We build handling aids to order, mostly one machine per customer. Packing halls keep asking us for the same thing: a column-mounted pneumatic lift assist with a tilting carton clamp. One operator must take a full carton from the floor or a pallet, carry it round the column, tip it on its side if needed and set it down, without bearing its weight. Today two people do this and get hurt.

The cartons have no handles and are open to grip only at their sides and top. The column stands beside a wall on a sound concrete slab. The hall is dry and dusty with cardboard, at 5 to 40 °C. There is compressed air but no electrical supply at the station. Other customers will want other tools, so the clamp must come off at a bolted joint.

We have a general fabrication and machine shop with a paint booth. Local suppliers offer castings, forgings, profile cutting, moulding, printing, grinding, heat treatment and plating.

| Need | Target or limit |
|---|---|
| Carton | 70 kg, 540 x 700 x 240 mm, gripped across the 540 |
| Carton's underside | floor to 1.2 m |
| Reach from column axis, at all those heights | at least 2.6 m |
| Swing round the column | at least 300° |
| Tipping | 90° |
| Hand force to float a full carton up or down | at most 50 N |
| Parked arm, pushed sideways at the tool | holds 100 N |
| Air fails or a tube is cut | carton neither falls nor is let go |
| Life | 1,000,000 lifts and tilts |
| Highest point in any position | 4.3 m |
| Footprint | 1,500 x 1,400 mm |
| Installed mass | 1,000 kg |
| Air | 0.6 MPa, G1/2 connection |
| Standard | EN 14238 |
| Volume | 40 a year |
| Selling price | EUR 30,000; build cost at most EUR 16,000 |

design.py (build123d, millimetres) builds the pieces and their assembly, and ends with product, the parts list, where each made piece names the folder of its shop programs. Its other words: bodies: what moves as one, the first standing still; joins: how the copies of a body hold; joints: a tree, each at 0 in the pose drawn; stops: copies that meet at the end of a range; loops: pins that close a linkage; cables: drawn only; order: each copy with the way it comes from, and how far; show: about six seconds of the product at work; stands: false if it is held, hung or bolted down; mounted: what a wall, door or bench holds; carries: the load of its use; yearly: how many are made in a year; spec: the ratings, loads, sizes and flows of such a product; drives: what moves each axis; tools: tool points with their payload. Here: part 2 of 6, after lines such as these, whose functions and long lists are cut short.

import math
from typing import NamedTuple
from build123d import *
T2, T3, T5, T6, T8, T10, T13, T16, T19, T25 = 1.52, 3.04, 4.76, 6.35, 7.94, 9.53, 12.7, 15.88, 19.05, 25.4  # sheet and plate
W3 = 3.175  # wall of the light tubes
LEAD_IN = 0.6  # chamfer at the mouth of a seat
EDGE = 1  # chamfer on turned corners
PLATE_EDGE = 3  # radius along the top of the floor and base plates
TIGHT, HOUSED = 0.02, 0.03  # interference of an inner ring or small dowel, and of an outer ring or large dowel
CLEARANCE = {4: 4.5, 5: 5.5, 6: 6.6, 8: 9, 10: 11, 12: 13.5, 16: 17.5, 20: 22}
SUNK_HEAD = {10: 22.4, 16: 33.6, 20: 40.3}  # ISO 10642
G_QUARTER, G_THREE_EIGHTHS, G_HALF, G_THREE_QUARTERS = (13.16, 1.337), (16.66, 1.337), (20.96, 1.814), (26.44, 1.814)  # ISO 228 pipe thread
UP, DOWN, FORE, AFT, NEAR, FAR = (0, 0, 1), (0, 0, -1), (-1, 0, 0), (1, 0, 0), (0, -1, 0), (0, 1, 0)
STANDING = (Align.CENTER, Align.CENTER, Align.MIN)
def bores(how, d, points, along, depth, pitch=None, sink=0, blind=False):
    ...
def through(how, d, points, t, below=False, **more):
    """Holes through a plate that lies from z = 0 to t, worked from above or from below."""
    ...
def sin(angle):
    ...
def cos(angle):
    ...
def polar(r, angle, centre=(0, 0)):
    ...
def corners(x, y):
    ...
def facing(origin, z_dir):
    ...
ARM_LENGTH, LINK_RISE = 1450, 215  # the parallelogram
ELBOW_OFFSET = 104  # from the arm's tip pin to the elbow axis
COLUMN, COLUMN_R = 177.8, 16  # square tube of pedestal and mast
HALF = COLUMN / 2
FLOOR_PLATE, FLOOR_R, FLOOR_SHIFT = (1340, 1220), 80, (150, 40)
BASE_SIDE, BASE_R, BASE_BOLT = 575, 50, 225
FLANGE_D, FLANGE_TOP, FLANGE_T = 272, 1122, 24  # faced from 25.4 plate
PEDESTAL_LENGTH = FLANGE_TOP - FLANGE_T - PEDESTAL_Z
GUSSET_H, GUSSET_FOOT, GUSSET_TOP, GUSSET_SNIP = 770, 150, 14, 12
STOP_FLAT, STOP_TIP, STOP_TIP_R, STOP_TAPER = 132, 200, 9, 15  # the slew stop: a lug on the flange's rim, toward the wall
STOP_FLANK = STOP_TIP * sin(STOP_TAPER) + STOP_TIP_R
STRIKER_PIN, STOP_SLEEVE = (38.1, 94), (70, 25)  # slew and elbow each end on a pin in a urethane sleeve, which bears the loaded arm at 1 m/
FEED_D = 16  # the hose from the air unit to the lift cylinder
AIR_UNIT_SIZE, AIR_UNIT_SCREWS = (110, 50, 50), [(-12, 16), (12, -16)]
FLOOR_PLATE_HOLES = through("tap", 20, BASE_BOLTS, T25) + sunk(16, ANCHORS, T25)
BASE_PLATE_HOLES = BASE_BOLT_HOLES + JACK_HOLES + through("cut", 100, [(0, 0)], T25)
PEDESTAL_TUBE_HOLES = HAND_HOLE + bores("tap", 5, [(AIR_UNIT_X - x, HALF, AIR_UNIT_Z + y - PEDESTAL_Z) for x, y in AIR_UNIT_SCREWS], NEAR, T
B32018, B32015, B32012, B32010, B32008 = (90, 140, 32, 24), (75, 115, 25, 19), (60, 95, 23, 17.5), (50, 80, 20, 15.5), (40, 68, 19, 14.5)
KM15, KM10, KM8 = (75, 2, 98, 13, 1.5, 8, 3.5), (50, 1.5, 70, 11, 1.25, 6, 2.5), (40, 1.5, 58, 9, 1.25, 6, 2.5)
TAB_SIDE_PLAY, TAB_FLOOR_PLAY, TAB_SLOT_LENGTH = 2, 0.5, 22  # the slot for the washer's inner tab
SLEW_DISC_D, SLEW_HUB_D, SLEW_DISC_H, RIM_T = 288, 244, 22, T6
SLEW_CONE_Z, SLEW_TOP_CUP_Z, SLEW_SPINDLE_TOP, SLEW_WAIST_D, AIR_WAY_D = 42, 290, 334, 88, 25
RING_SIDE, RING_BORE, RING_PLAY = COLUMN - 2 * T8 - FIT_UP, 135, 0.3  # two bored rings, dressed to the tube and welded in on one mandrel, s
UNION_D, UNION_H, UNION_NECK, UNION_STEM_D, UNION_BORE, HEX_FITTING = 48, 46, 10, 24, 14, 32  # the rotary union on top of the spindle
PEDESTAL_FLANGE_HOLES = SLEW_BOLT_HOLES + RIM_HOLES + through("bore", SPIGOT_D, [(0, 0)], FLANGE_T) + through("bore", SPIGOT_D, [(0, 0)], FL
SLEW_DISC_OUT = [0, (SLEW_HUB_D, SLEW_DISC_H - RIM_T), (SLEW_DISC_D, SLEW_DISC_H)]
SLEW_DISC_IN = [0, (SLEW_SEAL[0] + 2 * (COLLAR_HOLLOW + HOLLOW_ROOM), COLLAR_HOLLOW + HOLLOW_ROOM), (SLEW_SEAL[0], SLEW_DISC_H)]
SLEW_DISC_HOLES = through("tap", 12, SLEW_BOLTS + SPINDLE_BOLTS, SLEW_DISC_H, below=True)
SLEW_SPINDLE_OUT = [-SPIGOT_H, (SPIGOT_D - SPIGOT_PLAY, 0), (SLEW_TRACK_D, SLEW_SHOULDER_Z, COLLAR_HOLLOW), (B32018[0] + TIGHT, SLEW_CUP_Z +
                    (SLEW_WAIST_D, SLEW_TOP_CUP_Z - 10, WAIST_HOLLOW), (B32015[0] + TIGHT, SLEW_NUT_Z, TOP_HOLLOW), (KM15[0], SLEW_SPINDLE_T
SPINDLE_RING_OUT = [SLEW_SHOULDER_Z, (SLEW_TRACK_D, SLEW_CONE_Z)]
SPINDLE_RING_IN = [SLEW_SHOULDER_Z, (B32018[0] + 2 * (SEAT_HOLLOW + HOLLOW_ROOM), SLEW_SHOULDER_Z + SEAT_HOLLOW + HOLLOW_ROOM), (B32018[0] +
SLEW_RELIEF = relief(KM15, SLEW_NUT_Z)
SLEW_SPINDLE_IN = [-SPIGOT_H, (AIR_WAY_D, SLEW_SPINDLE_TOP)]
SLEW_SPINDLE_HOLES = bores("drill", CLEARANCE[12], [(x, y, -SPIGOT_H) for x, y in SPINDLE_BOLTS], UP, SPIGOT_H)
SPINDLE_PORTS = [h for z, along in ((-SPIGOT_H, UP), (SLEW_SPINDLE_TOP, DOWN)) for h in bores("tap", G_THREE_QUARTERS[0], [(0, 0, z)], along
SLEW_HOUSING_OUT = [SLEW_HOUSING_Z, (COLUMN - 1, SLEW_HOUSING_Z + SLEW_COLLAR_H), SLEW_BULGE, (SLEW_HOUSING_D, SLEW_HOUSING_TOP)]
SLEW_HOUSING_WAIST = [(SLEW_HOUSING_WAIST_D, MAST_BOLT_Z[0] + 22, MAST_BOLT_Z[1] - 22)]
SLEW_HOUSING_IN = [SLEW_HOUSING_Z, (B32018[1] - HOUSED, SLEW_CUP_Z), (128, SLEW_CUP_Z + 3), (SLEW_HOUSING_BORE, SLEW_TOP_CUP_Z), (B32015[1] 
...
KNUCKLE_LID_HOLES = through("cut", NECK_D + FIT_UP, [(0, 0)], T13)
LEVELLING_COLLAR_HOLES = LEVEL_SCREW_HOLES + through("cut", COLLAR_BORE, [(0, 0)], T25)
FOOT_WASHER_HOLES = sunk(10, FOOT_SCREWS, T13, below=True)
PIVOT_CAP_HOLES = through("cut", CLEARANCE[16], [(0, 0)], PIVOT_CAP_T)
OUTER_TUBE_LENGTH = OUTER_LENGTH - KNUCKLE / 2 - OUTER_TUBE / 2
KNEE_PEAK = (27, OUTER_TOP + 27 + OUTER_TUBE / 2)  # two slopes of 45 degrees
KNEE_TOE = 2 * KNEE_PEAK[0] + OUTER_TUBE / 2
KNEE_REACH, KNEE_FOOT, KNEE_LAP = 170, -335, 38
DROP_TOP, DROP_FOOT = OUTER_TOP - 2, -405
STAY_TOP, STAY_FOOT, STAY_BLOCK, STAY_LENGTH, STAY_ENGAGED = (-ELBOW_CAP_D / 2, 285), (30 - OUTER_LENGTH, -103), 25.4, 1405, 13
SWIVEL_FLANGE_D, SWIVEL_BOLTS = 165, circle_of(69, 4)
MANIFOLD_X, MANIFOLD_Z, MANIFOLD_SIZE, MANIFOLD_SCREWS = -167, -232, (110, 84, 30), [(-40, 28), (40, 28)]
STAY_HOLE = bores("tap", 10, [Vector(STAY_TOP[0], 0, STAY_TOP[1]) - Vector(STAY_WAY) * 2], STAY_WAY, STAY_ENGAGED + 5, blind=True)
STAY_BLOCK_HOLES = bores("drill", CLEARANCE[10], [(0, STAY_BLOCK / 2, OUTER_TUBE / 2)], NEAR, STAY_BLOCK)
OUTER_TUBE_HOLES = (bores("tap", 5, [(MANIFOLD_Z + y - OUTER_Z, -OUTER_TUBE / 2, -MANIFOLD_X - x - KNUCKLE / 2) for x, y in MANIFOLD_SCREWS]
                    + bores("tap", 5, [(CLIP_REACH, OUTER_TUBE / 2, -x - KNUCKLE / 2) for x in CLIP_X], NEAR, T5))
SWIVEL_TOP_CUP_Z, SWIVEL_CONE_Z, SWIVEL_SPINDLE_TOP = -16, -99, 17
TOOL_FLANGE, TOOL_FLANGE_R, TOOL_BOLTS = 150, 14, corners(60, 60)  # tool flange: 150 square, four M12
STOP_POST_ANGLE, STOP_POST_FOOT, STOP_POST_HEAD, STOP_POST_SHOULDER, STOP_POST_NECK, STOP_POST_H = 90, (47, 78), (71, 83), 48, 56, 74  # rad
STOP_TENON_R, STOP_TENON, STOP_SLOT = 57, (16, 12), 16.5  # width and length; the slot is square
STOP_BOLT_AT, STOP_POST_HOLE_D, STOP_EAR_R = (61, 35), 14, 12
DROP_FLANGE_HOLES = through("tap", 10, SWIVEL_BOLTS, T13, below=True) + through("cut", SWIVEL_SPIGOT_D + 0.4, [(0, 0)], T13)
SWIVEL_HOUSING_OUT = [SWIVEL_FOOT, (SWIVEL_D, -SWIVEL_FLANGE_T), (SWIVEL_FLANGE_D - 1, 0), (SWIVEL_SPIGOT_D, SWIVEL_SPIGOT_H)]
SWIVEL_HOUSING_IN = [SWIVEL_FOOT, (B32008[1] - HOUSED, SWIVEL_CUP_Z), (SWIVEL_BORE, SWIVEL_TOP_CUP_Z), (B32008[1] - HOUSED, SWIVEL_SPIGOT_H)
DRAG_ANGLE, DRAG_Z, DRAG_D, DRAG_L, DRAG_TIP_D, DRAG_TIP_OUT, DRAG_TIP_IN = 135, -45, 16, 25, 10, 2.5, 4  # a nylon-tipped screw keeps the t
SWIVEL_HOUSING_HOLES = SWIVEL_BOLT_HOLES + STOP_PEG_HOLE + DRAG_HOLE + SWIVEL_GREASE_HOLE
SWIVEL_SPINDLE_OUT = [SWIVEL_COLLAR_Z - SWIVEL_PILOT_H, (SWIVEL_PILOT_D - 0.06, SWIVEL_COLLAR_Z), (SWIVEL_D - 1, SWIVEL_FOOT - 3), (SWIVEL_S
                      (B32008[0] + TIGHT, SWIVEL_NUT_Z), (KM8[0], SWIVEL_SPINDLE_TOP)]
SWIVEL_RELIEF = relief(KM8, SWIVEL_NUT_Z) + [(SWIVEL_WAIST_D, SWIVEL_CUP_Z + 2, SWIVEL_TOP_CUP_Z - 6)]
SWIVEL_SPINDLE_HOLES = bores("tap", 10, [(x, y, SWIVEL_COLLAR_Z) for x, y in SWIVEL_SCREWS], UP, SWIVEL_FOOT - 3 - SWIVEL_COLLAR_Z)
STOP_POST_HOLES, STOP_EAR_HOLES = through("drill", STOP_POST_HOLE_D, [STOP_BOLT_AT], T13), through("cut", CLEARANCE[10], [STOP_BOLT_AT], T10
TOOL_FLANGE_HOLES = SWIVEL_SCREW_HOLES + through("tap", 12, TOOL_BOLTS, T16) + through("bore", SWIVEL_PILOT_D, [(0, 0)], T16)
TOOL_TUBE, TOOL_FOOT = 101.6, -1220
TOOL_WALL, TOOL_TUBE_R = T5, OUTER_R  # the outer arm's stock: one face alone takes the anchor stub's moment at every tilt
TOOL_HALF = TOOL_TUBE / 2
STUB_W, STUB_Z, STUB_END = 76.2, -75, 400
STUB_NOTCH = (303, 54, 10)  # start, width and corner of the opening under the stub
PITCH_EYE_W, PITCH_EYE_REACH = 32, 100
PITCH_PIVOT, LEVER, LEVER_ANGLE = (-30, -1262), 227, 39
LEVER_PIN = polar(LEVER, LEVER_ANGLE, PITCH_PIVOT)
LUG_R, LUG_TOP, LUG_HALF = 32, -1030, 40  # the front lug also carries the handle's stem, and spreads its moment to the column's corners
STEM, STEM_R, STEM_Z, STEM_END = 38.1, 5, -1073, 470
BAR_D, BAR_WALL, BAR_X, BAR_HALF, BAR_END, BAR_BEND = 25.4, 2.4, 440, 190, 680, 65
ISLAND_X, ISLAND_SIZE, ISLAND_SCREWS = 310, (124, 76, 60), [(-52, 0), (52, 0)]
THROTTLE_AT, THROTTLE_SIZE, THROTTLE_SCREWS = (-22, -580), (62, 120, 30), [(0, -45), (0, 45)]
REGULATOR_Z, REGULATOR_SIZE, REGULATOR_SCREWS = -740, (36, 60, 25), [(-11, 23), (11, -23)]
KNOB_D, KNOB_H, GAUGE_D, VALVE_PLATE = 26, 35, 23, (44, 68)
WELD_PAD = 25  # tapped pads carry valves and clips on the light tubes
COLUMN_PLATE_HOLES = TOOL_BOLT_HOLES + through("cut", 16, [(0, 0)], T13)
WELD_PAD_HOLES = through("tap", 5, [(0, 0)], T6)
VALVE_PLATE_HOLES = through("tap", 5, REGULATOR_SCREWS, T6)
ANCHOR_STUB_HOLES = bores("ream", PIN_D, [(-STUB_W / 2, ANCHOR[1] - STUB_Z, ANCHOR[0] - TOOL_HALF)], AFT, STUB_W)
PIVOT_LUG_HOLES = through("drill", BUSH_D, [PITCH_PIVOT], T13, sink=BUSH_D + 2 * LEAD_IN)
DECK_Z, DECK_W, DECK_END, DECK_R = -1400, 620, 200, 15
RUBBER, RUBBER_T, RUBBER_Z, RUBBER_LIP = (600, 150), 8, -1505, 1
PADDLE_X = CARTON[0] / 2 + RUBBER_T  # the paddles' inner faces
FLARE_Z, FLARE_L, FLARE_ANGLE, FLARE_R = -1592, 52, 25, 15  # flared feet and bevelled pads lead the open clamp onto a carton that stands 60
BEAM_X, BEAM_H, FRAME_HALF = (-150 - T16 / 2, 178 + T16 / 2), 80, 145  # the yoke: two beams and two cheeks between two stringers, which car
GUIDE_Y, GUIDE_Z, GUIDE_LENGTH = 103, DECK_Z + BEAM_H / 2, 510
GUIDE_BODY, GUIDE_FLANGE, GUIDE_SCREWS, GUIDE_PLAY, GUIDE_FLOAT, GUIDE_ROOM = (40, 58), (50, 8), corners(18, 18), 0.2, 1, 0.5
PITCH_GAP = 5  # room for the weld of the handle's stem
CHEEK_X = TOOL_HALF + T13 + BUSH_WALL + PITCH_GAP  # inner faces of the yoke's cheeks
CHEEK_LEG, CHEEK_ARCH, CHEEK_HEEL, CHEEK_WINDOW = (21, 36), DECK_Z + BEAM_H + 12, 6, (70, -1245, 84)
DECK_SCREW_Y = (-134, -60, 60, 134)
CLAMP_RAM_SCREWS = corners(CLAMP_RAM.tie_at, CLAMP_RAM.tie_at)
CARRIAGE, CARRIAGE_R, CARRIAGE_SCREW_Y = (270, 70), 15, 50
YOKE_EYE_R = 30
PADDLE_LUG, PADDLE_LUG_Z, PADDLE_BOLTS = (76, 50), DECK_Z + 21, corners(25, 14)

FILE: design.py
STRINGER_Y = FRAME_HALF + T6 / 2
FIXED_PADDLE_TOP, MOVING_PADDLE_TOP = PADDLE_LUG_Z + PADDLE_LUG[1] / 2, GUIDE_Z + CARRIAGE[1] / 2
PADDLE_SHOULDER = (75, (DECK_W - CARRIAGE[0]) / 2)  # the moving paddle's upper corners are cut off: down, across
FEELER_X, FEELER_SIZE, FEELER_SCREWS, FEELER_PLUNGER = -220, (36, 54, 32), [(0, -19), (0, 19)], 12  # a valve on the deck, which the carton's top presses


def paddle_line(top):
    """A paddle's inner face, on the +x side."""
    return [(PADDLE_X, top), (PADDLE_X, FLARE_Z), polar(FLARE_L, FLARE_ANGLE - 90, (PADDLE_X, FLARE_Z))]


def paddle_holes(size, points):
    return bores("drill", CLEARANCE[size], [(PADDLE_X + T10, y, z) for y, z in points], FORE, T10)


DECK_SCREW_HOLES = through("cut", CLEARANCE[8], [(x, y) for x in BEAM_X for y in DECK_SCREW_Y], T5, below=True)
FEELER_SCREW_HOLES = through("cut", CLEARANCE[6], shifted(FEELER_SCREWS, (FEELER_X, 0)), T5, below=True)
DECK_HOLES = DECK_SCREW_HOLES + FEELER_SCREW_HOLES + through("cut", FEELER_PLUNGER + 2, [(FEELER_X, 0)], T5)
# plates across the clamp have their own x along the tool's y, and their own y upward
GUIDES = [(-GUIDE_Y, GUIDE_Z), (GUIDE_Y, GUIDE_Z)]
CARRIAGE_SCREWS = [(y, GUIDE_Z + z) for y, z in corners(CARRIAGE_SCREW_Y, 20)]
FIXED_PADDLE_HOLES = paddle_holes(8, [p for y in (-STRINGER_Y, STRINGER_Y) for p in shifted(PADDLE_BOLTS, (y, PADDLE_LUG_Z))])
PADDLE_LUG_HOLES = through("tap", 8, PADDLE_BOLTS, T13, below=True)
GUIDE_SCREW_HOLES, CARRIAGE_SCREW_HOLES = paddle_holes(12, GUIDES), paddle_holes(8, CARRIAGE_SCREWS)
MOVING_PADDLE_HOLES = GUIDE_SCREW_HOLES + CARRIAGE_SCREW_HOLES
RUBBER_FOOT, RUBBER_TOP = RUBBER_Z - RUBBER[1] / 2, RUBBER_Z + RUBBER[1] / 2
RUBBER_SECTION = [(RUBBER_FOOT, 0), (RUBBER_TOP, 0), (RUBBER_TOP, RUBBER_T), (RUBBER_FOOT + (RUBBER_T - RUBBER_LIP) * cos(FLARE_ANGLE) / sin(FLARE_ANGLE), RUBBER_T), (RUBBER_FOOT, RUBBER_LIP)]
CARRIAGE_HOLES = through("ream", PIN_D, GUIDES, T19) + through("tap", 8, CARRIAGE_SCREWS, T19) + through("tap", CLAMP_RAM.thread, [(0, GUIDE_Z)], T19, pitch=CLAMP_RAM.pitch)
BEAM_EDGE_HOLES = bores("tap", 8, [(y, DECK_Z, T16 / 2) for y in DECK_SCREW_Y], FAR, 18, blind=True)
GUIDE_BEARING_HOLES = through("drill", GUIDE_BODY[0] + GUIDE_ROOM, GUIDES, T16) + through("tap", 5, [p for guide in GUIDES for p in shifted(GUIDE_SCREWS, guide)], T16)
REAR_BEAM_HOLES = BEAM_EDGE_HOLES + GUIDE_BEARING_HOLES + through("cut", 50, [(0, GUIDE_Z)], T16)
CLAMP_RAM_SCREW_HOLES = through("drill", CLEARANCE[8], shifted(CLAMP_RAM_SCREWS, (0, GUIDE_Z)), T16)
FRONT_BEAM_HOLES = BEAM_EDGE_HOLES + GUIDE_BEARING_HOLES + CLAMP_RAM_SCREW_HOLES + through("drill", CLAMP_COLLAR_D, [(0, GUIDE_Z)], T16, below=True, sink=CLAMP_COLLAR_D + 2 * LEAD_IN)
YOKE_CHEEK_HOLES = through("ream", PIN_D, [PITCH_PIVOT, LEVER_PIN], T6) + through("cut", CHEEK_WINDOW[2], [CHEEK_WINDOW[:2]], T6)


class Pin(NamedTuple):
    """A pin between two circlips, with a spacer on each side of what it carries."""
    d: float
    grip: float  # over the two lugs
    gap: float  # between them
    carried: float
    play: float = PIN_FLOAT

    @property
    def groove_z(self):
        return self.grip / 2 + self.play

    @property
    def half(self):
        return self.groove_z + CIRCLIPS[self.d][2] + PIN_END

    @property
    def spacer_play(self):
        return SPACER_PLAY + self.play - PIN_FLOAT

    @property
    def spacer_length(self):
        return (self.gap - self.carried) / 2 - self.spacer_play


PIN_SIZES = {"head": Pin(LINK_PIN_D, HEAD_W, COLUMN, ROLLER_EYE.ball_w, HEAD_FLOAT), "elbow": Pin(LINK_PIN_D, ELBOW_W, ELBOW_D, ROLLER_EYE.ball_w),
             "tail": Pin(LINK_PIN_D, ARM_W, ARM_INSIDE, ROLLER_EYE.ball_w), "anchor": Pin(PIN_D, STUB_W, STUB_W - 2 * T5, PITCH_EYE_W),
             "pitch": Pin(PIN_D, 2 * (CHEEK_X + T6), 2 * CHEEK_X, 2 * (CHEEK_X - PITCH_GAP)), "lever": Pin(PIN_D, 2 * (CHEEK_X + T6), 2 * CHEEK_X, PLAIN_EYE.ball_w)}


def pin_steps(which):
    pin = PIN_SIZES[which]
    return [-pin.half, (pin.d - PIN_PLAY, pin.half)]


def pin_grooves(which):
    pin = PIN_SIZES[which]
    _, d, width = CIRCLIPS[pin.d]
    return [(d, -pin.groove_z - width, -pin.groove_z), (d, pin.groove_z, pin.groove_z + width)]


def puller_hole(half):
    """In the far end of a pin that can't be pushed out."""
    return bores("tap", 8, [(0, 0, -half)], UP, 14, blind=True)


def pivot_pin_steps(gap):
    half = gap / 2 + T13 - PIVOT_PIN_SHORT / 2
    return [-half, (PIN_D - PIVOT_PLAY, half)]


def pivot_pin_holes(gap):
    half = pivot_pin_steps(gap)[1][1]
    return bores("tap", 16, [(0, 0, half)], DOWN, 28, blind=True) + bores("tap", 16, [(0, 0, -half)], UP, 28, blind=True)


def race_half(gap):
    """Half the length of a race that lies between two thrust washers and their shims in this gap."""
    return gap / 2 - SHIM_LEAVES * SHIM_T - T2


def race_steps(gap):
    half = race_half(gap)
    return [-half, (NEEDLE[0] - PIVOT_PLAY, half)], [-half, (PIN_D, half)]


def boss_steps(gap):
    half = race_half(gap) - BOSS_END_PLAY / 2
    seat = half - NEEDLE[2] - NEEDLE_SEAL_W - NEEDLE_SEAL_SUNK
    return [-half, (BOSS_D, half)], [-half, (NEEDLE[1] - HOUSED, -seat), (BOSS_BORE, seat), (NEEDLE[1] - HOUSED, half)]


# ---------------------------------------------------------------- air ports: (place on the body, direction, tube)
def nipple_length(d):
    return 12 if d <= 8 else 18


def edge_ports(size, side, *ports):
    """Push-in ports on the upper (1) or lower (-1) edge of a valve block, each given as (x, tube)."""
    return [((x, side * size[1] / 2, size[2] / 2), (0, side, 0), d) for x, d in ports]


def face_ports(size, *ports):
    """Push-in ports on the top face of a valve block, each given as (x, y, tube)."""
    return [((x, y, size[2]), UP, d) for x, y, d in ports]


def end_ports(size, side, *ports):
    """Push-in ports on the end of a valve block toward +x (1) or -x (-1), each given as (y, z, tube)."""
    return [((side * size[0] / 2, y, z), (side, 0, 0), d) for y, z, d in ports]


AIR_UNIT_PORTS = edge_ports(AIR_UNIT_SIZE, 1, (-34, FEED_D))
INLET = bores("cut", G_HALF[0], [(AIR_UNIT_SIZE[0] / 2, 0, AIR_UNIT_SIZE[2] / 2)], FORE, 16)
FITTING_PORT, UNION_PORT = ((0, 0, UNION_NECK), UP, FEED_D), ((0, 0, UNION_NECK + UNION_H), UP, FEED_D)
REGULATOR_PORTS = edge_ports(REGULATOR_SIZE, -1, (0, 6)) + edge_ports(REGULATOR_SIZE, 1, (0, 6))
RELAY_PORTS = (edge_ports(RELAY_SIZE, -1, (0, FEED_D)) + [((x, RELAY_SIZE[1] / 2, 14), FAR, d) for x, d in ((20, 6), (-12, FEED_D))]
               + end_ports(RELAY_SIZE, 1, (10, 12, 8)))
MONITOR_PORTS = end_ports(MONITOR_SIZE, -1, (0, 12, 8)) + edge_ports(MONITOR_SIZE, -1, (-12, 8))
# from the front: supply; from below: set-down signal, slew brake; from above: bundle, elbow brake, supply to the hoist valve; on its face: run signal twice, empty pilot, raise, lower
CONNECTOR_PORTS = (end_ports(CONNECTOR_SIZE, -1, (-16, 15, 8)) + edge_ports(CONNECTOR_SIZE, -1, (-10, 6), (10, 6)) + edge_ports(CONNECTOR_SIZE, 1, (19, BUNDLE_D), (-8, 6), (-27, 8))
                   + face_ports(CONNECTOR_SIZE, (-26, -18, 6), (-26, 18, 6), (-8, 18, 6), (28, 18, 6), (28, -4, 6)))
HOIST_PORTS = end_ports(HOIST_SIZE, -1, (-12, 20, 6), (12, 20, 6)) + face_ports(HOIST_SIZE, (-22, -14, 8), (-2, -14, 8), (22, -14, 6), (22, 14, 6))  # to the sensing valve; supply, outlet, raise, lower
SENSING_PORTS = end_ports(SENSING_SIZE, 1, (-12, 20, 6), (12, 20, 6)) + face_ports(SENSING_SIZE, *[(x, y, 6) for x in (30, 10) for y in (-12, 12)])  # from the hoist valve; run, empty pilot, float, relay pilot
MANIFOLD_PORTS = ([((x, -MANIFOLD_SIZE[1] / 2, z), NEAR, d) for x, z, d in ((-42, 21, 6), (-21, 21, 6), (0, 21, 8), (21, 21, 6), (42, 21, 6), (21, 7, 6))]
                  + [((0, -MANIFOLD_SIZE[1] / 2 + 13, 0), DOWN, BUNDLE_D)])
ISLAND_PORTS = (end_ports(ISLAND_SIZE, -1, (18, 32, BUNDLE_D)) + [((x, -ISLAND_SIZE[1] / 2, z), NEAR, d) for x, z, d in ((-44, 16, 10), (-20, 40, 10), (26, 40, 6), (44, 40, 6))]
                + [((x, ISLAND_SIZE[1] / 2, z), FAR, d) for x, z, d in ((26, 40, 6), (44, 40, 6), (-44, 14, 8), (-44, 36, 8))])
BALANCE_PORTS = end_ports(ISLAND_SIZE, -1, *[(y, z, 6) for z in (42, 14) for y in (-28, -10)])  # the regulator's inlet and outlet; oil stop and feeler
THROTTLE_PORTS = edge_ports(THROTTLE_SIZE, -1, *[(x, 8) for x in (22.5, 7.5, -22.5, -7.5)])
CLAMP_VALVE_SIZE, CLAMP_VALVE_STUD = (60, 56, 40), -19
CLAMP_VALVE_PORTS = end_ports(CLAMP_VALVE_SIZE, 1, (0, 30, 8), (18, 30, 8), (18, 11, 8), (-18, 20, 6))
FEELER_PORTS = end_ports(FEELER_SIZE, 1, (0, 24, 6)) + face_ports(FEELER_SIZE, (0, 0, 6))
THUMB_SIZE = (34, 40, 44)
THUMB_PORTS = [((-THUMB_SIZE[0] / 2, y, -22), FORE, 6) for y in (-8, 8)]
ACTUATOR_PORT = ((0, 0, ACTUATOR_H + 8), UP, 6)
LOCK_VALVE_SIZE, INTERLOCK_SIZE, HOIST_THROTTLE_SIZE = (44, 54, 50), (40, 36, 46), (28, 28, 26)
LIFT_PORTS = [(LOCK_AT, G_HALF, LIFT_PORT_D), (INTERLOCK_AT, G_QUARTER, 4), (HOIST_THROTTLE_AT, G_QUARTER, 6)]  # place, thread and passage
HOIST_THROTTLE_PORT, = face_ports(HOIST_THROTTLE_SIZE, (0, 0, 8))
LOCK_VALVE_PORTS = face_ports(LOCK_VALVE_SIZE, (0, 0, FEED_D)) + end_ports(LOCK_VALVE_SIZE, 1, (0, 36, 6))
INTERLOCK_PORTS = face_ports(INTERLOCK_SIZE, (-9, 0, 6), (9, 0, 6))
PITCH_RAM_PORTS = [((0, PITCH_RAM.cap / 2, z), FAR, 10) for z in (PITCH_RAM.cap_h / 2, PITCH_RAM.length - PITCH_RAM.cap_h / 2)]
OIL_STOP_SIZE, OIL_STOP_SEAT = (34, 40, 26), 47  # on the pitch cylinder's divider
OIL_STOP_PORT, = edge_ports(OIL_STOP_SIZE, -1, (0, 6))
CLAMP_RAM_PORT = ((CLAMP_RAM.cap / 2, 0, CLAMP_RAM.length - CLAMP_RAM.cap_h / 2), AFT, 8)
CLAMP_HOLD_PORT = (CLAMP_RAM.cap / 2, 0, CLAMP_RAM.cap_h / 2)


# ================================================================ sketches and features that the pieces share
def outline(*points):
    """A flat outline, counter-clockwise, through corners (x, y) or round centres (x, y, radius); a negative radius is hollow."""
    circles = [(Vector(p[0], p[1]), p[2] if len(p) > 2 else 0) for p in points]
    runs = []
    for (a, ra), (b, rb) in zip(circles, circles[1:] + circles[:1]):
        normal = (b - a).normalized().rotate(Axis.Z, -math.degrees(math.acos((ra - rb) / (b - a).length)))
        runs.append((a + normal * ra, b + normal * rb))
    with BuildSketch() as flat:
        with BuildLine():
            for (start, end), (onward, _) in zip(runs, runs[1:] + runs[:1]):
                Line(start, end)
                if (onward - end).length > 1e-6:
                    TangentArc(end, onward, tangent=end - start)
        make_face()
    return flat.sketch


def contour(steps, inside=False, edge=EDGE):
    """The (r, z) line of a stepped round, [start, (diameter, end), ...], with a chamfer on each corner that stands out. A step's third number is the radius of a hollow at its foot."""
    sign, z, rounds, line = -1 if inside else 1, steps[0], steps[1:], []
    for k, (d, end, *hollow) in enumerate(rounds):
        r = d / 2
        drops = [sign * (r - rounds[j][0] / 2) if 0 <= j < len(rounds) else math.inf for j in (k - 1, k + 1)]
        first, last = (min(edge, 0.6 * drop) if drop > 0.1 and d else 0 for drop in drops)
        if hollow:
            face = line[-1][0] - r
            rise = min(hollow[0], face)
            line += [(r + rise, z)] * (rise < face) + [(r, z + math.sqrt(rise * (2 * hollow[0] - rise)))]
        else:
            line += [(r - sign * first, z), (r, z + first)] if first else [(r, z)]
        line += [(r, end - last), (r - sign * last, end)] if last else [(r, end)]
        z = end
    return line


def hollows(steps):
    """The radius of each hollow, by the diameter that it runs into."""
    return {d: hollow[0] for d, _, *hollow in steps[1:] if hollow}


def half_section(outside, inside=None, grooves=()):
    """What is revolved about z for a turned piece. grooves: (diameter, from, to)."""
    bore = contour(inside, True, LEAD_IN) if inside else [(0, outside[0]), (0, outside[-1][1])]
    line, radii = contour(outside) + bore[::-1], hollows(outside)
    with BuildSketch(Plane.XZ) as half:
        with BuildLine():
            for a, b in zip(line, line[1:] + line[:1]):
                if a[0] > b[0] and 2 * b[0] in radii:
                    RadiusArc(a, b, radii[2 * b[0]])
                elif a != b:
                    Line(a, b)
        make_face()
        for d, start, end in grooves:
            with Locations((d / 2, start)):
                Rectangle(100, end - start, align=(Align.MIN, Align.MIN), mode=Mode.SUBTRACT)
    return half.sketch


def tube_section(w, h, wall, r):
    with BuildSketch() as section:
        RectangleRounded(w, h, r)
        RectangleRounded(w - 2 * wall, h - 2 * wall, r - wall, mode=Mode.SUBTRACT)
    return section.sketch


def strip_section(line, t, r):
    """A bent strip seen on edge, in the x-z plane: line is its outside, and it turns left at each corner."""
    points = [Vector(*p) for p in line]
    left = [(b - a).normalized().rotate(Axis.Z, 90) for a, b in zip(points, points[1:])]
    mitres = [left[0], *((m + n) / (1 + m.dot(n)) for m, n in zip(left, left[1:])), left[-1]]
    inner = [p + m * t for p, m in zip(points, mitres)]
    with BuildSketch(Plane.XZ) as section:
        with BuildLine():
            FilletPolyline(*points, radius=r + t)
            FilletPolyline(*inner, radius=r)
            Line(points[0], inner[0])
            Line(points[-1], inner[-1])
        make_face()
    return section.sketch


def add_holes(holes):
    for h in holes:
        with Locations(facing(h.at, h.along)):
            Cylinder(h.d / 2, h.depth, align=STANDING, mode=Mode.SUBTRACT)
            if h.sink:
                Cone(h.sink / 2, h.d / 2 - 0.1, (h.sink - h.d) / 2 + 0.1, align=STANDING, mode=Mode.SUBTRACT)
            if h.blind:
                Cylinder(h.pilot_d / 2, h.pilot_depth, align=STANDING, mode=Mode.SUBTRACT)
                with Locations((0, 0, h.pilot_depth)):
                    Cone(h.pilot_d / 2, 0, 0.3 * h.pilot_d, align=STANDING, mode=Mode.SUBTRACT)


def add_tab_slot(nut, top):
    width, depth = tab_slot_size(nut)
    with BuildSketch(Plane.YZ.offset(nut[0] / 2 - depth)) as slot:
        with Locations((0, top)):
            SlotOverall(2 * TAB_SLOT_LENGTH, width, rotation=90)
    extrude(slot.sketch, amount=2 * depth, mode=Mode.SUBTRACT)


def add_ports(ports):
    for at, along, d in ports:
        with Locations(facing(at, along)):
            Cylinder(d / 2 + (3 if d < BUNDLE_D else 2), nipple_length(d), align=STANDING)
            Cylinder(d / 2 + 0.1, nipple_length(d), align=STANDING, mode=Mode.SUBTRACT)


def plate(shape, t, holes=()):
    with BuildPart() as piece:
        extrude(shape, amount=t, dir=UP)
        add_holes(holes)
    return piece.part


def rounded_plate(w, h, r, t, holes=(), centre=(0, 0), edge=0):
    """edge: the radius along the top of its outline."""
    with BuildPart() as piece:
        with BuildSketch():
            with Locations(centre):
                RectangleRounded(w, h, r)
        extrude(amount=t)
        if edge:
            fillet(piece.faces().sort_by(Axis.Z)[-1].edges(), edge)
        add_holes(holes)
    return piece.part


def round_plate(d, t, holes):
    with BuildPart() as piece:
        Cylinder(d / 2, t, align=STANDING)
        add_holes(holes)
    return piece.part


def turned(outside, inside=None, grooves=(), holes=()):
    with BuildPart() as piece:
        revolve(half_section(outside, inside, grooves), axis=Axis.Z)
        add_holes(holes)
    return piece.part


def square_tube(w, h, wall, r, length, holes=()):
    with BuildPart() as piece:
        extrude(tube_section(w, h, wall, r), amount=length)
        add_holes(holes)
    return piece.part


def round_tube(d, wall, length):
    with BuildPart() as piece:
        Cylinder(d / 2, length, align=STANDING)
        Cylinder(d / 2 - wall, length, align=STANDING, mode=Mode.SUBTRACT)
    return piece.part


def bent_strip(line, t, r, width, holes=()):
    with BuildPart() as piece:
        extrude(strip_section(line, t, r), amount=width / 2, both=True)
        add_holes(holes)
    return piece.part


# ================================================================ pedestal and slew unit
def make_floor_plate():
    return rounded_plate(*FLOOR_PLATE, FLOOR_R, T25, FLOOR_PLATE_HOLES, FLOOR_SHIFT, PLATE_EDGE)


def make_base_plate():
    return rounded_plate(BASE_SIDE, BASE_SIDE, BASE_R, T25, BASE_PLATE_HOLES, edge=PLATE_EDGE)


def make_pedestal_tube():
    return square_tube(COLUMN, COLUMN, T6, COLUMN_R, PEDESTAL_LENGTH, PEDESTAL_TUBE_HOLES)


def make_gusset():
    return plate(outline((GUSSET_SNIP, 0), (GUSSET_FOOT, 0), (GUSSET_FOOT, GUSSET_SNIP), (GUSSET_TOP, GUSSET_H), (0, GUSSET_H), (0, GUSSET_SNIP)), T10)


def make_pedestal_flange():
    with BuildPart() as flange:
        with BuildSketch():
            Circle(FLANGE_D / 2)
            with Locations((STOP_FLAT, 0)):  # the seat of the slew stop
                Rectangle(20, 80, align=(Align.MIN, Align.CENTER), mode=Mode.SUBTRACT)
        extrude(amount=FLANGE_T)
        add_holes(PEDESTAL_FLANGE_HOLES)
    return flange.part


def make_slew_stop():
    root = (STOP_FLANK - STOP_FLAT * sin(STOP_TAPER)) / cos(STOP_TAPER)
    return plate(outline((STOP_FLAT, -root), (STOP_TIP, 0, STOP_TIP_R), (STOP_FLAT, root)), T19)


def make_slew_disc():
    return turned(SLEW_DISC_OUT, SLEW_DISC_IN, holes=SLEW_DISC_HOLES)


def make_slew_spindle():
    with BuildPart() as spindle:
        revolve(half_section(SLEW_SPINDLE_OUT, SLEW_SPINDLE_IN, SLEW_RELIEF), axis=Axis.Z)
        add_holes(SLEW_SPINDLE_HOLES + SPINDLE_PORTS)
        add_tab_slot(KM15, SLEW_SPINDLE_TOP)
    return spindle.part


def make_spindle_ring():
    return turned(SPINDLE_RING_OUT, SPINDLE_RING_IN)


def make_slew_housing():
    return turned(SLEW_HOUSING_OUT, SLEW_HOUSING_IN, SLEW_HOUSING_WAIST, SLEW_HOUSING_HOLES)


# ================================================================ brakes
def make_caliper():
    low, high = CALIPER_SLOT
    with BuildPart() as caliper:
        with BuildSketch(Plane.XZ):
            Polygon((CALIPER_JAW, CALIPER_FOOT), (CALIPER_BACK, CALIPER_FOOT), (CALIPER_BACK, CALIPER_TOP), (CALIPER_NOSE, CALIPER_TOP),
                    (CALIPER_NOSE, high), (CALIPER_THROAT, high), (CALIPER_THROAT, low), (CALIPER_JAW, low), align=None)
        extrude(amount=CALIPER_W / 2, both=True)
        add_holes(CALIPER_HOLES)
    return caliper.part


def make_brake_plunger():
    return turned(PLUNGER_OUT, grooves=PLUNGER_RELIEF)


def make_brake_shoe():
    return rounded_plate(SHOE_W, PAD[1], 1, T10, SHOE_HOLES)


def make_caliper_keeper():
    return rounded_plate(2 * BRACKET_HALF, T19, 3, T6, KEEPER_HOLES)


def fork_outline(root):
    return outline((root, -BRACKET_HALF), (FORK_END, -BRACKET_HALF), (FORK_END, -FORK_HALF), (FORK_ROOT, -FORK_HALF), (FORK_ROOT, FORK_HALF), (FORK_END, FORK_HALF),
                   (FORK_END, BRACKET_HALF), (root, BRACKET_HALF))


def make_slew_brake_bracket():
    return plate(fork_outline(HALF - SLEW_PAD_R), T19, PRONG_HOLES)

def make_elbow_brake_bracket():
    root, heel = ELBOW_D / 4 - ELBOW_PAD_R, ELBOW_STOP_HEEL - ELBOW_PAD_R
    with BuildPart() as bracket:
        with BuildSketch():
            add(fork_outline(root))
            add(outline((heel, -FORK_HALF), (heel + ELBOW_STOP_EAR, ELBOW_STOP_AT[1], ELBOW_STOP_EAR), (*ELBOW_STOP_AT, ELBOW_STOP_EAR), (FORK_END, -BRACKET_HALF), (FORK_ROOT, -KEEPER_SCREW_Y)))
            with Locations((-ELBOW_PAD_R, 0)):  # fits round the housing
                Circle(ELBOW_D / 2, mode=Mode.SUBTRACT)
        extrude(amount=T19)
        add_holes(ELBOW_BRACKET_HOLES)
    return bracket.part


def make_striker_pin():
    with BuildPart() as pin:
        Cylinder(STRIKER_PIN[0] / 2, STRIKER_PIN[1], align=STANDING)
    return pin.part


# ================================================================ mast and head
def window_outline():
    """From the middle of the sill, with x up the mast and out past its top."""
    (narrow, wide), full, end = WINDOW_W, WINDOW_FULL - WINDOW_SILL, MAST_TOP - WINDOW_SILL + WINDOW_R
    return outline((WINDOW_R, WINDOW_R - narrow / 2, WINDOW_R), (full, -wide / 2), (end, -wide / 2), (end, wide / 2), (full, wide / 2), (WINDOW_R, narrow / 2 - WINDOW_R, WINDOW_R))


def make_mast_tube():
    with BuildPart() as mast:
        extrude(tube_section(COLUMN, COLUMN, T8, COLUMN_R), amount=MAST_TOP - MAST_Z)
        with BuildSketch(Plane((HALF, 0, WINDOW_SILL - MAST_Z), x_dir=UP, z_dir=AFT)):
            add(window_outline())
        extrude(amount=-COLUMN_R, mode=Mode.SUBTRACT)
        add_holes(MAST_TUBE_HOLES)
    return mast.part


def make_mast_ring():
    return rounded_plate(RING_SIDE, RING_SIDE, COLUMN_R - T8, T25, MAST_RING_HOLES)


def make_cylinder_lug():
    low_left, high_left, low_right, high_right = ((*screw, CYLINDER_LUG_EDGE) for screw in LUG_SCREWS)
    return plate(outline(low_left, low_right, high_right, (*LIFT_FOOT, CYLINDER_LUG_EYE), high_left), T25, CYLINDER_LUG_HOLES)


def make_cylinder_pin():
    return turned(CYLINDER_PIN_OUT)


def make_cylinder_spacer():
    return round_tube(*SPACER_TUBES[FOOT_BEARING[0]], FOOT_SPACER_L)


def make_striker():
    half = STRIKER_W / 2
    return plate(outline((-half, HALF), (half, HALF), (half, HALF + 12), (0, STRIKER_R, STRIKER_EYE), (-half, HALF + 12)), T25, STRIKER_HOLES)


def head_outline():
    return outline((HEAD_FRONT, HEAD_BOTTOM), (HEAD_REAR - HEAD_HEEL, HEAD_BOTTOM), (HEAD_REAR, HEAD_BOTTOM + HEAD_HEEL), (HEAD_REAR, HEAD_TOP - HEAD_CROWN),
                   (HEAD_REAR - HEAD_CROWN, HEAD_TOP), HEAD_SHOULDER, HEAD_SADDLE, (0, LINK_RISE, EAR_R), (HEAD_NOSE, HEAD_BROW), (HEAD_NOSE, HEAD_CHIN), (HEAD_FRONT, HEAD_THROAT))


def make_near_head_plate():
    return plate(head_outline(), T13, NEAR_HEAD_PLATE_HOLES)


def make_far_head_plate():
    return plate(head_outline(), T13, FAR_HEAD_PLATE_HOLES)


def make_nose_plate():
    return rounded_plate(NOSE_PLATE_L, COLUMN, 1, T25, NOSE_PLATE_HOLES)


def make_head_tie():
    with BuildPart() as tie:
        Box(TIE, TIE, COLUMN, align=STANDING)
        add_holes(HEAD_TIE_HOLES)
    return tie.part


def make_head_cover():
    return bent_strip(HEAD_COVER_LINE, T2, COVER_BEND_R, COVER_W, HEAD_COVER_HOLES)


def make_mast_cover():
    return bent_strip(MAST_COVER_LINE, T2, COVER_BEND_R, MAST_COVER_LENGTH, MAST_COVER_HOLES)


def make_data_plate():
    return rounded_plate(*DATA_PLATE, 4, T2, DATA_PLATE_HOLES)


# ================================================================ main arm and upper link
def make_arm_side():
    shoulder, crest = -ARM_LENGTH + TIP_SHOULDER, ARM_TOP_SPAN[1] + 5
    heel = ARM_BOTTOM_SPAN[1]
    with BuildPart() as side:
        with BuildSketch():
            add(outline((-ARM_LENGTH, 0, TIP_R), (shoulder, -arm_depth(shoulder)), (heel, -arm_depth(heel)), (*TAIL_PIN, TAIL_EYE), (crest, arm_depth(crest)), (shoulder, arm_depth(shoulder))))
            for x, z, length, width in (BUNDLE_SLOT, BRAKE_SLOT):
                with Locations((x, z)):
                    SlotOverall(length, width, mode=Mode.SUBTRACT)
        extrude(amount=T6)
        add_holes(ARM_SIDE_HOLES)
    return side.part


def make_arm_top():
    start, end = ARM_TOP_SPAN
    with BuildPart() as top:
        with BuildSketch():
            with Locations(((start + end) / 2, 0)):
                Rectangle(end - start, ARM_INSIDE)
            with Locations((BRAKE_EXIT_X, 0)):
                SlotOverall(*BRAKE_SLOT[2:], mode=Mode.SUBTRACT)
        extrude(amount=T6)
    return top.part


def make_arm_bottom():
    start, end = ARM_BOTTOM_SPAN
    return plate(outline((start, -ARM_INSIDE / 2), (end, -ARM_INSIDE / 2), (end, ARM_INSIDE / 2), (start, ARM_INSIDE / 2)), T6, ARM_BOTTOM_HOLES)


def make_buffer_pad():
    return plate(outline(*corners(BUFFER_PAD_L / 2, ARM_INSIDE / 2)), T10)


def make_root_boss():
    return turned(*boss_steps(COLUMN), holes=BOSS_GREASE_HOLE)


def make_tip_boss():
    return turned(*boss_steps(ELBOW_D), holes=BOSS_GREASE_HOLE)


def make_root_race():
    return turned(*race_steps(COLUMN))


def make_tip_race():
    return turned(*race_steps(ELBOW_D))


def make_root_pin():
    return turned(pivot_pin_steps(COLUMN), holes=pivot_pin_holes(COLUMN))


def make_tip_pin():
    return turned(pivot_pin_steps(ELBOW_D), holes=pivot_pin_holes(ELBOW_D))


def make_pivot_cap():
    return round_plate(PIVOT_CAP_D, PIVOT_CAP_T, PIVOT_CAP_HOLES)


def make_thrust_washer():
    return round_plate(THRUST_D, T2, through("cut", PIVOT_RING_BORE, [(0, 0)], T2))


def make_pivot_shim():
    return round_plate(THRUST_D, SHIM_T, through("cut", PIVOT_RING_BORE, [(0, 0)], SHIM_T))


def make_pin(which):
    return turned(pin_steps(which), grooves=pin_grooves(which), holes=puller_hole(PIN_SIZES[which].half) if which == "tail" else ())


def make_spacer(which):
    pin = PIN_SIZES[which]
    return round_tube(*SPACER_TUBES[pin.d], pin.spacer_length)


def make_link_tube():
    return round_tube(LINK_D, W3, LINK_TUBE_LENGTH)


def make_link_plug():
    return turned(LINK_PLUG_OUT, holes=LINK_PLUG_HOLES)


# ================================================================ elbow
def make_elbow_housing():
    return turned(ELBOW_HOUSING_OUT, ELBOW_HOUSING_IN, holes=ELBOW_GREASE_HOLE)


def make_elbow_cheek():
    low, high = CHEEK_NOTCH_Z
    return plate(outline((0, ELBOW_FOOT + 3), (CHEEK_REACH - CHEEK_R, ELBOW_FOOT + 3 + CHEEK_R, CHEEK_R), (CHEEK_REACH - CHEEK_R, 62, CHEEK_R), (CHEEK_NOTCH_X + 12, low, -12),
                         (CHEEK_NOTCH_X + 12, high, -12), (ELBOW_OFFSET, LINK_RISE, EAR_R - 2), (0, LINK_RISE + EAR_R - 2)), T13, ELBOW_CHEEK_HOLES)


def make_elbow_cap():
    return turned(ELBOW_CAP_OUT, ELBOW_CAP_IN, holes=STAY_HOLE)


def make_elbow_post():
    with BuildPart() as post:
        revolve(half_section(ELBOW_POST_OUT, grooves=ELBOW_RELIEF), axis=Axis.Z)
        add_holes(POST_END_HOLES + POST_TOP_HOLE + POST_COLLAR_HOLES)
        add_tab_slot(KM10, POST_TOP)
        with Locations(*[(side * POST_FOOT_D / 2, 0, POST_END) for side in (-1, 1)]):
            Box(2 * POST_FLAT_DEPTH, POST_FOOT_D, POST_FLAT_L, align=STANDING, mode=Mode.SUBTRACT)
        with BuildSketch(Plane.XZ.offset(POST_SEAT_D / 2)):
            with Locations((0, KEY_Z)):
                SlotOverall(KEY[2], KEY[0], rotation=90)
        extrude(amount=-KEY_SEAT, mode=Mode.SUBTRACT)
    return post.part


def make_elbow_disc():
    return round_plate(2 * ELBOW_DISC_R, RIM_T, ELBOW_DISC_HOLES)


# ================================================================ outer arm, drop tube and swivel
def make_knuckle_tube():
    return square_tube(KNUCKLE, KNUCKLE, T6, KNUCKLE_R, KNUCKLE_TOP - KNUCKLE_FOOT)


def make_knuckle_lid():
    with BuildPart() as lid:
        with BuildSketch():
            RectangleRounded(KNUCKLE - T6, KNUCKLE - T6, KNUCKLE_R - T6 / 2)
            with Locations(polar(LID_LUG_L / 2, ELBOW_STOP_ANGLE)):
                RectangleRounded(LID_LUG_L, 2 * LID_LUG_HALF, 4, rotation=ELBOW_STOP_ANGLE)
        extrude(amount=T13)
        add_holes(KNUCKLE_LID_HOLES)
    return lid.part


def make_neck():
    with BuildPart() as neck:
        revolve(half_section(NECK_OUT, NECK_IN), axis=Axis.Z)
        with Locations((0, 0, NECK_TOP)):
            Box(B32012[0] / 2 + KEY_WAY, KEY[0], NECK_H, align=(Align.MIN, Align.CENTER, Align.MAX), mode=Mode.SUBTRACT)
    return neck.part


def make_levelling_collar():
    return rounded_plate(KNUCKLE, KNUCKLE, KNUCKLE_R, T25, LEVELLING_COLLAR_HOLES)


def make_foot_washer():
    return round_plate(FOOT_WASHER_D, T13, FOOT_WASHER_HOLES)


def make_outer_tube():
    return square_tube(OUTER_TUBE, OUTER_TUBE, T5, OUTER_R, OUTER_TUBE_LENGTH, OUTER_TUBE_HOLES)


def make_knee_plate():
    half = OUTER_TUBE / 2
    return plate(outline((-half + 10, KNEE_FOOT + 10, 10), (half - 10, KNEE_FOOT + 10, 10), (half + 10, OUTER_Z - KNEE_LAP - 10, -10), (KNEE_REACH - 10, OUTER_Z - KNEE_LAP + 10, 10),
                         (KNEE_REACH - 10, OUTER_Z + KNEE_LAP - 10, 10), (KNEE_TOE + half - KNEE_LAP, OUTER_Z + KNEE_LAP), KNEE_PEAK, (-half, OUTER_TOP)), T6)


def make_stay_block():
    with BuildPart() as block:
        Box(STAY_BLOCK, STAY_BLOCK, OUTER_TUBE, align=STANDING)
        add_holes(STAY_BLOCK_HOLES)
    return block.part


def make_drop_tube():
    return square_tube(OUTER_TUBE, OUTER_TUBE, T5, OUTER_R, DROP_TOP - DROP_FOOT)


def make_drop_flange():
    return round_plate(SWIVEL_FLANGE_D, T13, DROP_FLANGE_HOLES)


def make_swivel_housing():
    return turned(SWIVEL_HOUSING_OUT, SWIVEL_HOUSING_IN, holes=SWIVEL_HOUSING_HOLES)


def make_swivel_spindle():
    with BuildPart() as spindle:
        revolve(half_section(SWIVEL_SPINDLE_OUT, grooves=SWIVEL_RELIEF), axis=Axis.Z)
        add_holes(SWIVEL_SPINDLE_HOLES)
        add_tab_slot(KM8, SWIVEL_SPINDLE_TOP)
    return spindle.part


def make_tool_flange():
    with BuildPart() as flange:
        with BuildSketch():
            RectangleRounded(TOOL_FLANGE, TOOL_FLANGE, TOOL_FLANGE_R)
            with Locations(polar(STOP_TENON_R, STOP_POST_ANGLE)):
                RectangleRounded(STOP_SLOT, STOP_SLOT, 1, mode=Mode.SUBTRACT)
        extrude(amount=T16)
        add_holes(TOOL_FLANGE_HOLES)
    return flange.part


def make_stop_post():
    (heel, toe), (inner, outer), (width, length) = STOP_POST_FOOT, STOP_POST_HEAD, STOP_TENON
    left, right = STOP_TENON_R - width / 2, STOP_TENON_R + width / 2
    return plate(outline((heel, 0), (left, 0), (left + 1, 1 - length, 1), (right - 1, 1 - length, 1), (right, 0), (toe, 0), (outer - 3, STOP_POST_H - 3, 3), (inner, STOP_POST_H),
                         (inner, STOP_POST_NECK), (heel, STOP_POST_SHOULDER)), T13, STOP_POST_HOLES)


def make_stop_ear():
    r, _ = STOP_BOLT_AT
    return plate(outline((r - STOP_EAR_R, 0), (r + STOP_EAR_R, 0), (*STOP_BOLT_AT, STOP_EAR_R)), T10, STOP_EAR_HOLES)


# ================================================================ tool column and handle
def make_column_plate():
    return rounded_plate(TOOL_FLANGE, TOOL_FLANGE, TOOL_FLANGE_R, T13, COLUMN_PLATE_HOLES)


def make_tool_column():
    return square_tube(TOOL_TUBE, TOOL_TUBE, TOOL_WALL, TOOL_TUBE_R, -T13 - TOOL_FOOT)


def make_anchor_stub():
    start, width, r = STUB_NOTCH
    with BuildPart() as stub:
        extrude(tube_section(STUB_W, TOOL_TUBE, T5, OUTER_R), amount=STUB_END - TOOL_HALF)
        with BuildSketch(Plane.XZ.offset(TOOL_HALF)):
            with Locations((0, STUB_END - TOOL_HALF)):
                RectangleRounded(width, 2 * (STUB_END - start), r)
        extrude(amount=-T5, mode=Mode.SUBTRACT)
        add_holes(ANCHOR_STUB_HOLES)
    return stub.part


def make_stub_cap():
    return rounded_plate(STUB_W - T5, TOOL_TUBE - T5, OUTER_R - 2, T3)


def make_pivot_lug():
    return plate(outline((*PITCH_PIVOT, LUG_R), (LUG_HALF - 8, TOOL_FOOT + 14, 8), (LUG_HALF - 8, LUG_TOP - 8, 8), (-LUG_HALF + 8, LUG_TOP - 8, 8)), T13, PIVOT_LUG_HOLES)


def make_handle_stem():
    return square_tube(STEM, STEM, W3, STEM_R, STEM_END - TOOL_HALF - T13)


def make_weld_pad():
    return rounded_plate(WELD_PAD, WELD_PAD, 3, T6, WELD_PAD_HOLES)


def make_valve_plate():
    return rounded_plate(*VALVE_PLATE, 4, T6, VALVE_PLATE_HOLES)


def make_handlebar():
    with BuildPart() as bar:
        with BuildLine() as centre:
            FilletPolyline((BAR_END - BAR_X, -BAR_HALF), (0, -BAR_HALF), (0, BAR_HALF), (BAR_END - BAR_X, BAR_HALF), radius=BAR_BEND)
        with BuildSketch(Plane.YZ.offset(BAR_END - BAR_X)):
            with Locations((-BAR_HALF, 0)):
                Circle(BAR_D / 2)
                Circle(BAR_D / 2 - BAR_WALL, mode=Mode.SUBTRACT)
        sweep(path=centre.line)
    return bar.part


# ================================================================ carton clamp
YOKE_REAR, YOKE_FRONT = BEAM_X[0] + T16 / 2, BEAM_X[1] - T16 / 2


def make_yoke_cheek():
    (width, height), top, r = CHEEK_LEG, DECK_Z + BEAM_H, 12
    inner = FRAME_HALF - width
    return plate(outline((-FRAME_HALF, top - height), (-inner, top - height), (r - inner, CHEEK_ARCH - r, -r), (inner - r, CHEEK_ARCH - r, -r), (inner, top - height), (FRAME_HALF, top - height),
                         (FRAME_HALF, top), (*LEVER_PIN, YOKE_EYE_R), (-FRAME_HALF, top + CHEEK_HEEL)), T6, YOKE_CHEEK_HOLES)


def make_stringer():
    rear, front, top = T13 - PADDLE_X, YOKE_FRONT + T16 + T6, DECK_Z + BEAM_H
    return plate(outline((rear, DECK_Z), (front, DECK_Z), (front, top), (YOKE_REAR - T16 - T6, top), (rear, FIXED_PADDLE_TOP - 4)), T6)


def make_paddle_lug():
    return rounded_plate(*PADDLE_LUG, 4, T13, PADDLE_LUG_HOLES)


def make_rear_beam():
    return plate(outline(*shifted(corners(FRAME_HALF, BEAM_H / 2), (0, GUIDE_Z))), T16, REAR_BEAM_HOLES)


def make_front_beam():
    return plate(outline(*shifted(corners(FRAME_HALF, BEAM_H / 2), (0, GUIDE_Z))), T16, FRONT_BEAM_HOLES)


def make_deck():
    rear = T13 + 1 - PADDLE_X
    return rounded_plate(DECK_END - rear, DECK_W, DECK_R, T5, DECK_HOLES, ((DECK_END + rear) / 2, 0))


def make_fixed_paddle():
    return bent_strip(paddle_line(FIXED_PADDLE_TOP), T10, FLARE_R, DECK_W, FIXED_PADDLE_HOLES)


def make_moving_paddle():
    down, wide = PADDLE_SHOULDER
    with BuildPart() as paddle:
        add(bent_strip(paddle_line(MOVING_PADDLE_TOP), T10, FLARE_R, DECK_W, MOVING_PADDLE_HOLES))
        with BuildSketch(Plane.YZ.offset(PADDLE_X)):
            Polygon((DECK_W / 2, MOVING_PADDLE_TOP - down), (DECK_W / 2, MOVING_PADDLE_TOP), (DECK_W / 2 - wide, MOVING_PADDLE_TOP), align=None)
            mirror(about=Plane.YZ)
        extrude(amount=T10, dir=AFT, mode=Mode.SUBTRACT)
    return paddle.part


def make_carriage():
    return rounded_plate(*CARRIAGE, CARRIAGE_R, T19, CARRIAGE_HOLES, (0, GUIDE_Z))


def make_paddle_pad():
    with BuildPart() as pad:
        with BuildSketch(Plane.YZ):
            Polygon(*RUBBER_SECTION, align=None)
        extrude(amount=RUBBER[0] / 2, both=True)
    return pad.part


# ================================================================ standard parts
SOCKET_HEAD = {5: (8.5, 4), 6: (10, 5), 8: (13, 6), 10: (16, 8), 12: (18, 10), 16: (24, 14)}  # head, key
BUTTON_HEAD = {4: (7.6, 2.2, 2.5), 5: (9.5, 2.75, 3), 6: (10.5, 3.3, 4), 8: (14, 4.4, 5), 10: (17.5, 5.5, 6)}  # head, height, key
SUNK_KEY = {10: 6, 20: 12}
HEXAGON = {10: (16, 6.4), 16: (24, 10), 24: (36, 15), 27: (41, 17)}  # across flats, a bolt's head height


def add_hexagon(across, z, height, mode=Mode.ADD):
    with BuildSketch(Plane.XY.offset(z)) as hexagon:
        RegularPolygon(across / 2, 6, major_radius=False)
    extrude(hexagon.sketch, amount=height, mode=mode)

def screw_section(d, length, *head):
    with BuildSketch(Plane.XZ) as half:
        Polygon((0, -length), (d / 2 - 0.6, -length), (d / 2, 0.6 - length), *head, (0, head[-1][1]), align=None)
    return half.sketch


def make_socket_screw(d, length):
    head, key = SOCKET_HEAD[d]
    with BuildPart() as screw:
        revolve(screw_section(d, length, (d / 2, 0), (head / 2, 0), (head / 2, 0.9 * d), (0.44 * head, d)), axis=Axis.Z)
        add_hexagon(key, 0.45 * d, d, Mode.SUBTRACT)
    return screw.part


def make_button_screw(d, length):
    head, high, key = BUTTON_HEAD[d]
    with BuildPart() as screw:
        revolve(screw_section(d, length, (d / 2, 0), (head / 2, 0), (head / 2, 0.15 * high), (0.45 * head, 0.42 * high), (0.34 * head, 0.8 * high), (0.24 * head, high)), axis=Axis.Z)
        add_hexagon(key, 0.35 * high, high, Mode.SUBTRACT)
    return screw.part


def make_sunk_screw(d, length):
    head = SUNK_HEAD[d]
    with BuildPart() as screw:
        revolve(screw_section(d, length, (d / 2, (d - head) / 2), (head / 2, 0)), axis=Axis.Z)
        add_hexagon(SUNK_KEY[d], -0.4 * d, d, Mode.SUBTRACT)
    return screw.part


def make_hex_bolt(d, length):
    with BuildPart() as bolt:
        revolve(screw_section(d, length, (d / 2, 0)), axis=Axis.Z)
        add_hexagon(HEXAGON[d][0], 0, HEXAGON[d][1])
    return bolt.part


def make_set_screw(d, length):
    with BuildPart() as screw:
        revolve(screw_section(d, length, (d / 2, 0)), axis=Axis.Z)
        add_hexagon(d / 2, -0.39 * length, length, Mode.SUBTRACT)
    return screw.part


def make_drag_screw():
    with BuildPart() as screw:
        revolve(half_section([DRAG_TIP_OUT, (DRAG_D, DRAG_L)]), axis=Axis.Z)
        add_hexagon(DRAG_D / 2, DRAG_L - 8, 8, Mode.SUBTRACT)
        Cylinder(DRAG_TIP_D / 2, DRAG_TIP_OUT + DRAG_TIP_IN, align=STANDING, mode=Mode.SUBTRACT)
    return screw.part
